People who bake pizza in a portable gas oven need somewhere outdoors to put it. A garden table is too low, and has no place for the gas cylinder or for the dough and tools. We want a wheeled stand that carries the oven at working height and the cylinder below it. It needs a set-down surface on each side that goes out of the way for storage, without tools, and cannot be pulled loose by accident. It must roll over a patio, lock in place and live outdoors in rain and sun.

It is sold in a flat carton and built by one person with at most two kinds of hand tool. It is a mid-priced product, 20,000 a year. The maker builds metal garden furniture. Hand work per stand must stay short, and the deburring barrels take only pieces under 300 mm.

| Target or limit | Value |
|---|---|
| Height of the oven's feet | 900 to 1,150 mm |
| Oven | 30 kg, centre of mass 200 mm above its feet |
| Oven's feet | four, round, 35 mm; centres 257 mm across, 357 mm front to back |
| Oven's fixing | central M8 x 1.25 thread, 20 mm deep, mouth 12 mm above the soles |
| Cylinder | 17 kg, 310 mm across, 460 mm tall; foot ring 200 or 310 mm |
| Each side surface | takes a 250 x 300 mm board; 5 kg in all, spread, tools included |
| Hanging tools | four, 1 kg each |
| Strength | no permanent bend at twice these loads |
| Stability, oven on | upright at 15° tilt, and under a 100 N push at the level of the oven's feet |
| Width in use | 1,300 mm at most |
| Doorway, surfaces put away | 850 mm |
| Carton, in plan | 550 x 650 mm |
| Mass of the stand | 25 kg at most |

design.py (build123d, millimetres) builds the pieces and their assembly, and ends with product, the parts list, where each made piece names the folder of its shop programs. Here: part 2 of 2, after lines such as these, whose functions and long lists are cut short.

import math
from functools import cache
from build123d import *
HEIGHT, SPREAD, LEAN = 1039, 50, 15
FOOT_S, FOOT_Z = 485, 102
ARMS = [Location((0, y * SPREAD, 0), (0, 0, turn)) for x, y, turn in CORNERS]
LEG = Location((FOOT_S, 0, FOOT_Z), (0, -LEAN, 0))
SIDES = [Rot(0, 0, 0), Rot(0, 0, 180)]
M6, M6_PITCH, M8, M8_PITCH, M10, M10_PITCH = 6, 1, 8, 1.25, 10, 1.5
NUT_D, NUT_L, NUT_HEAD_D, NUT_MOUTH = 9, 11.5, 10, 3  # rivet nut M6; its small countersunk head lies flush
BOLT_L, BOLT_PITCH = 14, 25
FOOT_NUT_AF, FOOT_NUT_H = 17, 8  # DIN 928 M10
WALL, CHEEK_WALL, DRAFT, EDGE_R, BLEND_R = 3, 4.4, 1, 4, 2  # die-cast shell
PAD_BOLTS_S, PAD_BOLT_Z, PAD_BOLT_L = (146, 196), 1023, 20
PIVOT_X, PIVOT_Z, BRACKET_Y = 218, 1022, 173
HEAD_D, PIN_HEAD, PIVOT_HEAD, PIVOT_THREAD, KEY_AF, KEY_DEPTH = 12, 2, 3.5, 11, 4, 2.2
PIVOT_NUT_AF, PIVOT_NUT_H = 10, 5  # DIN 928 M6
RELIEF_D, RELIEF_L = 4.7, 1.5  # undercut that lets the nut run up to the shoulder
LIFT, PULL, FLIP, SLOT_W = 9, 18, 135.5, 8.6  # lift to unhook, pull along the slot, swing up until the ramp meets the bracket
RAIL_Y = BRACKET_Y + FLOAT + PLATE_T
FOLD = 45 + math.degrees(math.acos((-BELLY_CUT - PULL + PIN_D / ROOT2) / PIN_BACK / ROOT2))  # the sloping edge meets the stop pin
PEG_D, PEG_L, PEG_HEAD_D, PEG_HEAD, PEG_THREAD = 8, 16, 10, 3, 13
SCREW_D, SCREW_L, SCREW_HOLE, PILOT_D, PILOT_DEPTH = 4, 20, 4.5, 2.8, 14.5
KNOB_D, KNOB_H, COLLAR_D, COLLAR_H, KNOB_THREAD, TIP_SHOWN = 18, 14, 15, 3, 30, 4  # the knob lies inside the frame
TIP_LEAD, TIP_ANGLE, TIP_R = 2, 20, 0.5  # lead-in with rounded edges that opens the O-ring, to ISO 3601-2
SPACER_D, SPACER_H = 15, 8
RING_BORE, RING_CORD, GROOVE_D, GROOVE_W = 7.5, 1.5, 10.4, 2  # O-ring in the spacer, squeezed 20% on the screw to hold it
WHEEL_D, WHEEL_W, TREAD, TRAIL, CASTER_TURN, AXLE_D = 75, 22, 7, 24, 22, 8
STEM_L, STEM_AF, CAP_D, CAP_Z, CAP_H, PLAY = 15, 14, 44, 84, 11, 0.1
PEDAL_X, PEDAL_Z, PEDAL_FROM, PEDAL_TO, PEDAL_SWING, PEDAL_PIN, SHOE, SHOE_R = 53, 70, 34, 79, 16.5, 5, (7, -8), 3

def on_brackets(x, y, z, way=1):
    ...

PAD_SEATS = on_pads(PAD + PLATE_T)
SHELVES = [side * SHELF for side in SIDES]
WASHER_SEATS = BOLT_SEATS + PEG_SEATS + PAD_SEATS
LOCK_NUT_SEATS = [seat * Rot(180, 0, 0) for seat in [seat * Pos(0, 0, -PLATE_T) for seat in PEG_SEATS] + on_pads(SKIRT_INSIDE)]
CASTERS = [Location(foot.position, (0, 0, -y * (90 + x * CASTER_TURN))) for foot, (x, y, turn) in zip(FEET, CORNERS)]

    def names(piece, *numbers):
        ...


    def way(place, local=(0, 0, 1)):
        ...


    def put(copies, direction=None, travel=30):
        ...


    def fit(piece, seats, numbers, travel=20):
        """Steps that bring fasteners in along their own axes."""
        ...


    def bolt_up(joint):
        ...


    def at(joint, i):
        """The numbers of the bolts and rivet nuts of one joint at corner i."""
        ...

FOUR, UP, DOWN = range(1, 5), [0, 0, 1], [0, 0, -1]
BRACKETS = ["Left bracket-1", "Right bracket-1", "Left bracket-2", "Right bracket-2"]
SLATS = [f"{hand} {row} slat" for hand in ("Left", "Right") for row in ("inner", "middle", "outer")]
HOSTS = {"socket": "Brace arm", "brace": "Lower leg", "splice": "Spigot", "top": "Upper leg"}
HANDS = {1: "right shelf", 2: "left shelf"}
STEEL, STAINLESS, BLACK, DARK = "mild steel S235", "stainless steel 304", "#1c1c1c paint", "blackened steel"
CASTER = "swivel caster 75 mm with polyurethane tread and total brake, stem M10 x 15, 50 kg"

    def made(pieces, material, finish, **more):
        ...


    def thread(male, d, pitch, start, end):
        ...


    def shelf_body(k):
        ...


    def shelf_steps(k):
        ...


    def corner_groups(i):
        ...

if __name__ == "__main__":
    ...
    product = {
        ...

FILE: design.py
        "pieces": {
            **made(["Top frame"], "aluminium A380", BLACK),
            **made(["Upper leg", "Lower leg", "Spigot", "Foot plate", "Brace arm"], STEEL, BLACK),
            **made(["Left bracket", "Right bracket", "Left rail", "Right rail", "Cross bar"], STEEL, BLACK),
            **made(["Tray", "Tray socket"], "steel DC01", BLACK),
            **made(SLATS, "acacia", "acacia"),
            **made(["Stop pin"], "cold-heading steel C10C", BLACK),
            **made(["Pivot bolt"], STAINLESS, DARK, **thread(True, M6, M6_PITCH, -RELIEF_L, -PIVOT_THREAD)),
            **made(["Peg"], STAINLESS, DARK, **thread(True, M6, M6_PITCH, -M6_PITCH, -PEG_THREAD)),
            **made(["Thumbscrew"], STAINLESS, DARK, **thread(True, M8, M8_PITCH, -M8_PITCH, TIP_LEAD - KNOB_THREAD)),
            **made(["Spacer"], STAINLESS, DARK),
            "O-ring": {"bought": f"ORING {RING_BORE}x{RING_CORD}", "material": "silicone", "finish": "black rubber"},
            # bolts, pivot bolts and caster stems are packed with a dry locking patch; the weld nuts are plugged for coating
            "Bolt": {"bought": f"ISO7380 M6x{BOLT_L}", "material": STAINLESS, "finish": DARK},
            "Bracket bolt": {"bought": f"ISO7380 M6x{PAD_BOLT_L}", "material": STAINLESS, "finish": DARK},
            "Washer": {"bought": "plain washer M6, BS 4320 form C, 6.4 x 14 x 1.6", "material": STAINLESS, "finish": DARK},
            "Pivot washer": {"bought": "ISO7089 M8", "material": STAINLESS, "finish": DARK},
            "Lock nut": {"bought": "ISO7040 M6", "material": STAINLESS, "finish": DARK},
            "Wood screw": {"bought": f"WOOD {SCREW_D}x{SCREW_L}", "material": STAINLESS, "finish": "stainless steel"},
            "Rivet nut": {"bought": "rivet nut M6, small countersunk head, knurled body 9", "material": STEEL, "finish": "zinc steel",
                          **thread(False, M6, M6_PITCH, -NUT_MOUTH, -NUT_L)},
            "Foot nut": {"bought": "square weld nut DIN 928 M10", "material": STEEL, "finish": BLACK, **thread(False, M10, M10_PITCH, 0, FOOT_NUT_H)},
            "Pivot nut": {"bought": "square weld nut DIN 928 M6", "material": STEEL, "finish": BLACK, **thread(False, M6, M6_PITCH, 0, PIVOT_NUT_H)},
            "Caster stem": {"bought": CASTER, "material": STEEL, "finish": DARK, "grams": 70,
                            **thread(True, M10, M10_PITCH, FOOT_Z, FOOT_Z + STEM_L)},
            "Caster fork": {"bought": CASTER, "material": STEEL, "finish": BLACK, "grams": 130},
            "Caster wheel": {"bought": CASTER, "material": "PA6", "finish": "#262626 plastic", "grams": 45},
            "Caster tread": {"bought": CASTER, "material": "TPU", "finish": "black rubber", "grams": 35},
            "Caster pedal": {"bought": CASTER, "material": STEEL, "finish": BLACK, "grams": 30},
        },
        "bodies": {
            "stand": ["Tray-1"],
            **{name: shelf_body(k) for k, name in HANDS.items()},
            # the washers lie loose on the pivot bolts; as a body they only link the swing and the slide of a rail's slot
            **{f"{name} pivot": names("Pivot washer", 2 * k - 1, 2 * k) for k, name in HANDS.items()},
            "thumbscrew": ["Thumbscrew-1"],
            **{f"{part} {i}": [f"Caster {part}-{i}"] for i in FOUR for part in ("fork", "pedal")},
            **{f"wheel {i}": [f"Caster wheel-{i}", f"Caster tread-{i}"] for i in FOUR},
        },
        "joins": [
            *[[f"Tray socket-{i}", "Tray-1", "weld"] for i in FOUR],  # MIG, stitched along the socket's edges and down the skirts' ends
            *[[f"Foot plate-{i}", f"Lower leg-{i}", "weld"] for i in FOUR],  # MIG
            *[[f"Spigot-{i}", f"Lower leg-{i}", "weld"] for i in FOUR],  # spot welds through the inner wall
            *[[f"Foot nut-{i}", f"Foot plate-{i}", "weld"] for i in FOUR],  # projection weld
            *[[f"{piece}-{i}", BRACKETS[i - 1], "weld"] for i in FOUR for piece in ("Stop pin", "Pivot nut")],  # the pin by TIG round its head, the nut by its projections
            *[[f"Cross bar-{i}", f"{hand} rail-{(i + 1) // 2}", "weld"] for i in FOUR for hand in ("Left", "Right")],  # MIG, from below
            *[[f"Rivet nut-{n}", f"{host}-{i}", "crimp"] for joint, host in HOSTS.items() for i in FOUR for n in at(joint, i)],
            ["Spacer-1", "Top frame-1", "rests"],
        ],
        "joints": [
            # a shelf is one slot on one bolt a side: lifted, it slides; pulled out, it swings; let down, its hooks bar the slide
            *[joint for (k, name), shelf in zip(HANDS.items(), SHELVES) for joint in (
                {"name": f"{name} fold", "type": "hinge", "on": "stand", "moves": f"{name} pivot", "at": list(shelf.position), "axis": way(shelf, (0, 1, 0)),
                 "range": [-FLIP, FOLD], "after": {f"{name} pull": PULL}, "holds_by": [f"Left rail-{k}", f"Stop pin-{2 * k - 1}"]},
                {"name": f"{name} pull", "type": "slide", "on": f"{name} pivot", "moves": name, "at": list(shelf.position), "axis": way(shelf, (1, 0, 0)),
                 "range": [0, PULL], "after": {f"{name} fold": -LIFT}, "holds_by": "hand"})],
            # the screw's only nut is the oven's base; without the oven it hangs in the O-ring wherever it is left
            {"name": "oven screw", "type": "turn-slide", "on": "stand", "moves": "thumbscrew", "at": [0, 0, HEIGHT], "axis": DOWN,
             "range": [0, KNOB_THREAD], "comes_out": True, "holds_by": ["O-ring-1", "Thumbscrew-1"]},
            # a pedal stays down over centre and locks both wheel and swivel, inside the bought caster
            *[joint for i, caster in zip(FOUR, CASTERS) for joint in (
                {"name": f"swivel {i}", "type": "hinge", "on": "stand", "moves": f"fork {i}", "at": list((caster * Pos(0, 0, CAP_Z)).position), "axis": UP},
                {"name": f"wheel {i}", "type": "hinge", "on": f"fork {i}", "moves": f"wheel {i}",
                 "at": list((caster * Pos(TRAIL, 0, WHEEL_D / 2)).position), "axis": way(caster, (0, 1, 0))},
                {"name": f"brake {i}", "type": "hinge", "on": f"fork {i}", "moves": f"pedal {i}", "at": list((caster * Pos(PEDAL_X, 0, PEDAL_Z)).position),
                 "axis": way(caster, (0, 1, 0)), "range": [0, PEDAL_SWING], "holds_by": [f"Caster pedal-{i}", f"Caster fork-{i}"]})],
        ],
        "stops": [
            *[{"joint": f"{name} {joint}", "at": value, "between": [f"Left rail-{k}", stop]} for k, name in HANDS.items()
              for joint, value, stop in (("fold", -FLIP, f"Left bracket-{k}"), ("fold", FOLD, f"Stop pin-{2 * k - 1}"),
                                         ("pull", 0, f"Pivot bolt-{2 * k - 1}"), ("pull", PULL, f"Pivot bolt-{2 * k - 1}"))],
            {"joint": "oven screw.slide", "at": 0, "between": ["Thumbscrew-1", "Top frame-1"]},
            *[{"joint": f"brake {i}", "at": angle, "between": [f"Caster pedal-{i}", f"Caster {part}-{i}"]} for i in FOUR for angle, part in ((0, "fork"), (PEDAL_SWING, "tread"))],
        ],
        "order": [
            # the factory's groups; each is coated after its welds and before its rivet nuts, screws and slats
            *[group for i in FOUR for group in corner_groups(i)],
            *[{"group": name, "steps": shelf_steps(k)} for k, name in HANDS.items()],
            {"group": "top", "steps": [put(["Top frame-1"]), *[put([f"@bracket {i}"], way(PAD_SEATS[2 * i - 1])) for i in FOUR],
                                       *fit("Washer", WASHER_SEATS, range(49, 57)), *fit("Bracket bolt", PAD_SEATS, range(1, 9), 30),
                                       *fit("Lock nut", LOCK_NUT_SEATS, range(5, 13))]},
            {"group": "tray", "steps": [put(["Tray-1"]), put(names("Tray socket", *FOUR), DOWN)]},
            {"group": "spacer", "steps": [put(["Spacer-1"]), put(["O-ring-1"], UP)]},
            # the owner's steps; the frame's bolts stay loose until the top frame is on
            put(["@tray"]),
            *[put([f"@arm {i}"], way(ARMS[i - 1], (1, 0, 0)), 110) for i in FOUR],
            *bolt_up("socket"),
            *[put([f"@lower leg {i}"], way(ARMS[i - 1], (1, 0, 0)), 60) for i in FOUR],
            *bolt_up("brace"),
            *[put([f"@upper leg {i}"], way(ARMS[i - 1] * LEG), 90) for i in FOUR],
            *bolt_up("splice"),
            put(["@top"], UP, 80),
            *bolt_up("top"),
            *[put([f"Caster {part}-{i}" for part in ("stem", "fork", "wheel", "tread", "pedal")], DOWN) for i in FOUR],
            *[{"put": [f"@{name}"], "path": [[0, 0, -6], way(side, (80, 0, 0))]} for name, side in zip(HANDS.values(), SIDES)],
            *[step for piece in ("Pivot washer", "Pivot bolt") for step in fit(piece, on_brackets(PIVOT_X, RAIL_Y, PIVOT_Z), FOUR, 30)],
            put(["@spacer"], UP),
            put(["Thumbscrew-1"], DOWN, 120),
        ],
        "show": [
            {"move": {f"{joint} {i}": angle for i in FOUR for joint, angle in (("swivel", 360), ("wheel", 720))}, "seconds": 1.2},
            {"move": {f"brake {i}": PEDAL_SWING for i in FOUR}, "seconds": 0.3},
            *[{"move": {f"{name} {joint}": value for name in HANDS.values()}, "seconds": seconds} for joint, value, seconds in
              (("fold", -LIFT, 0.3), ("pull", PULL, 0.3), ("fold", FOLD, 1.1), ("fold", -LIFT, 1.1), ("pull", 0, 0.3), ("fold", 0, 0.3))],
            {"move": {"oven screw.slide": KNOB_THREAD - WALL - SPACER_H - TIP_SHOWN}, "seconds": 0.5},
            {"move": {"oven screw.slide": 0, "oven screw.turn": -1440}, "seconds": 0.9},
        ],
        "carries": [
            {"on": ["Top frame-1"], "newtons": 300},
            {"on": ["Tray-1"], "newtons": 170},
            *[{"on": [f"{piece}-{k}" for piece in SLATS], "newtons": 50} for k in HANDS],
        ],
        "spec": {"size": [1139, 850, None], "grams": 21650, "mates": [["Thumbscrew-1", "M8"]]},
    }
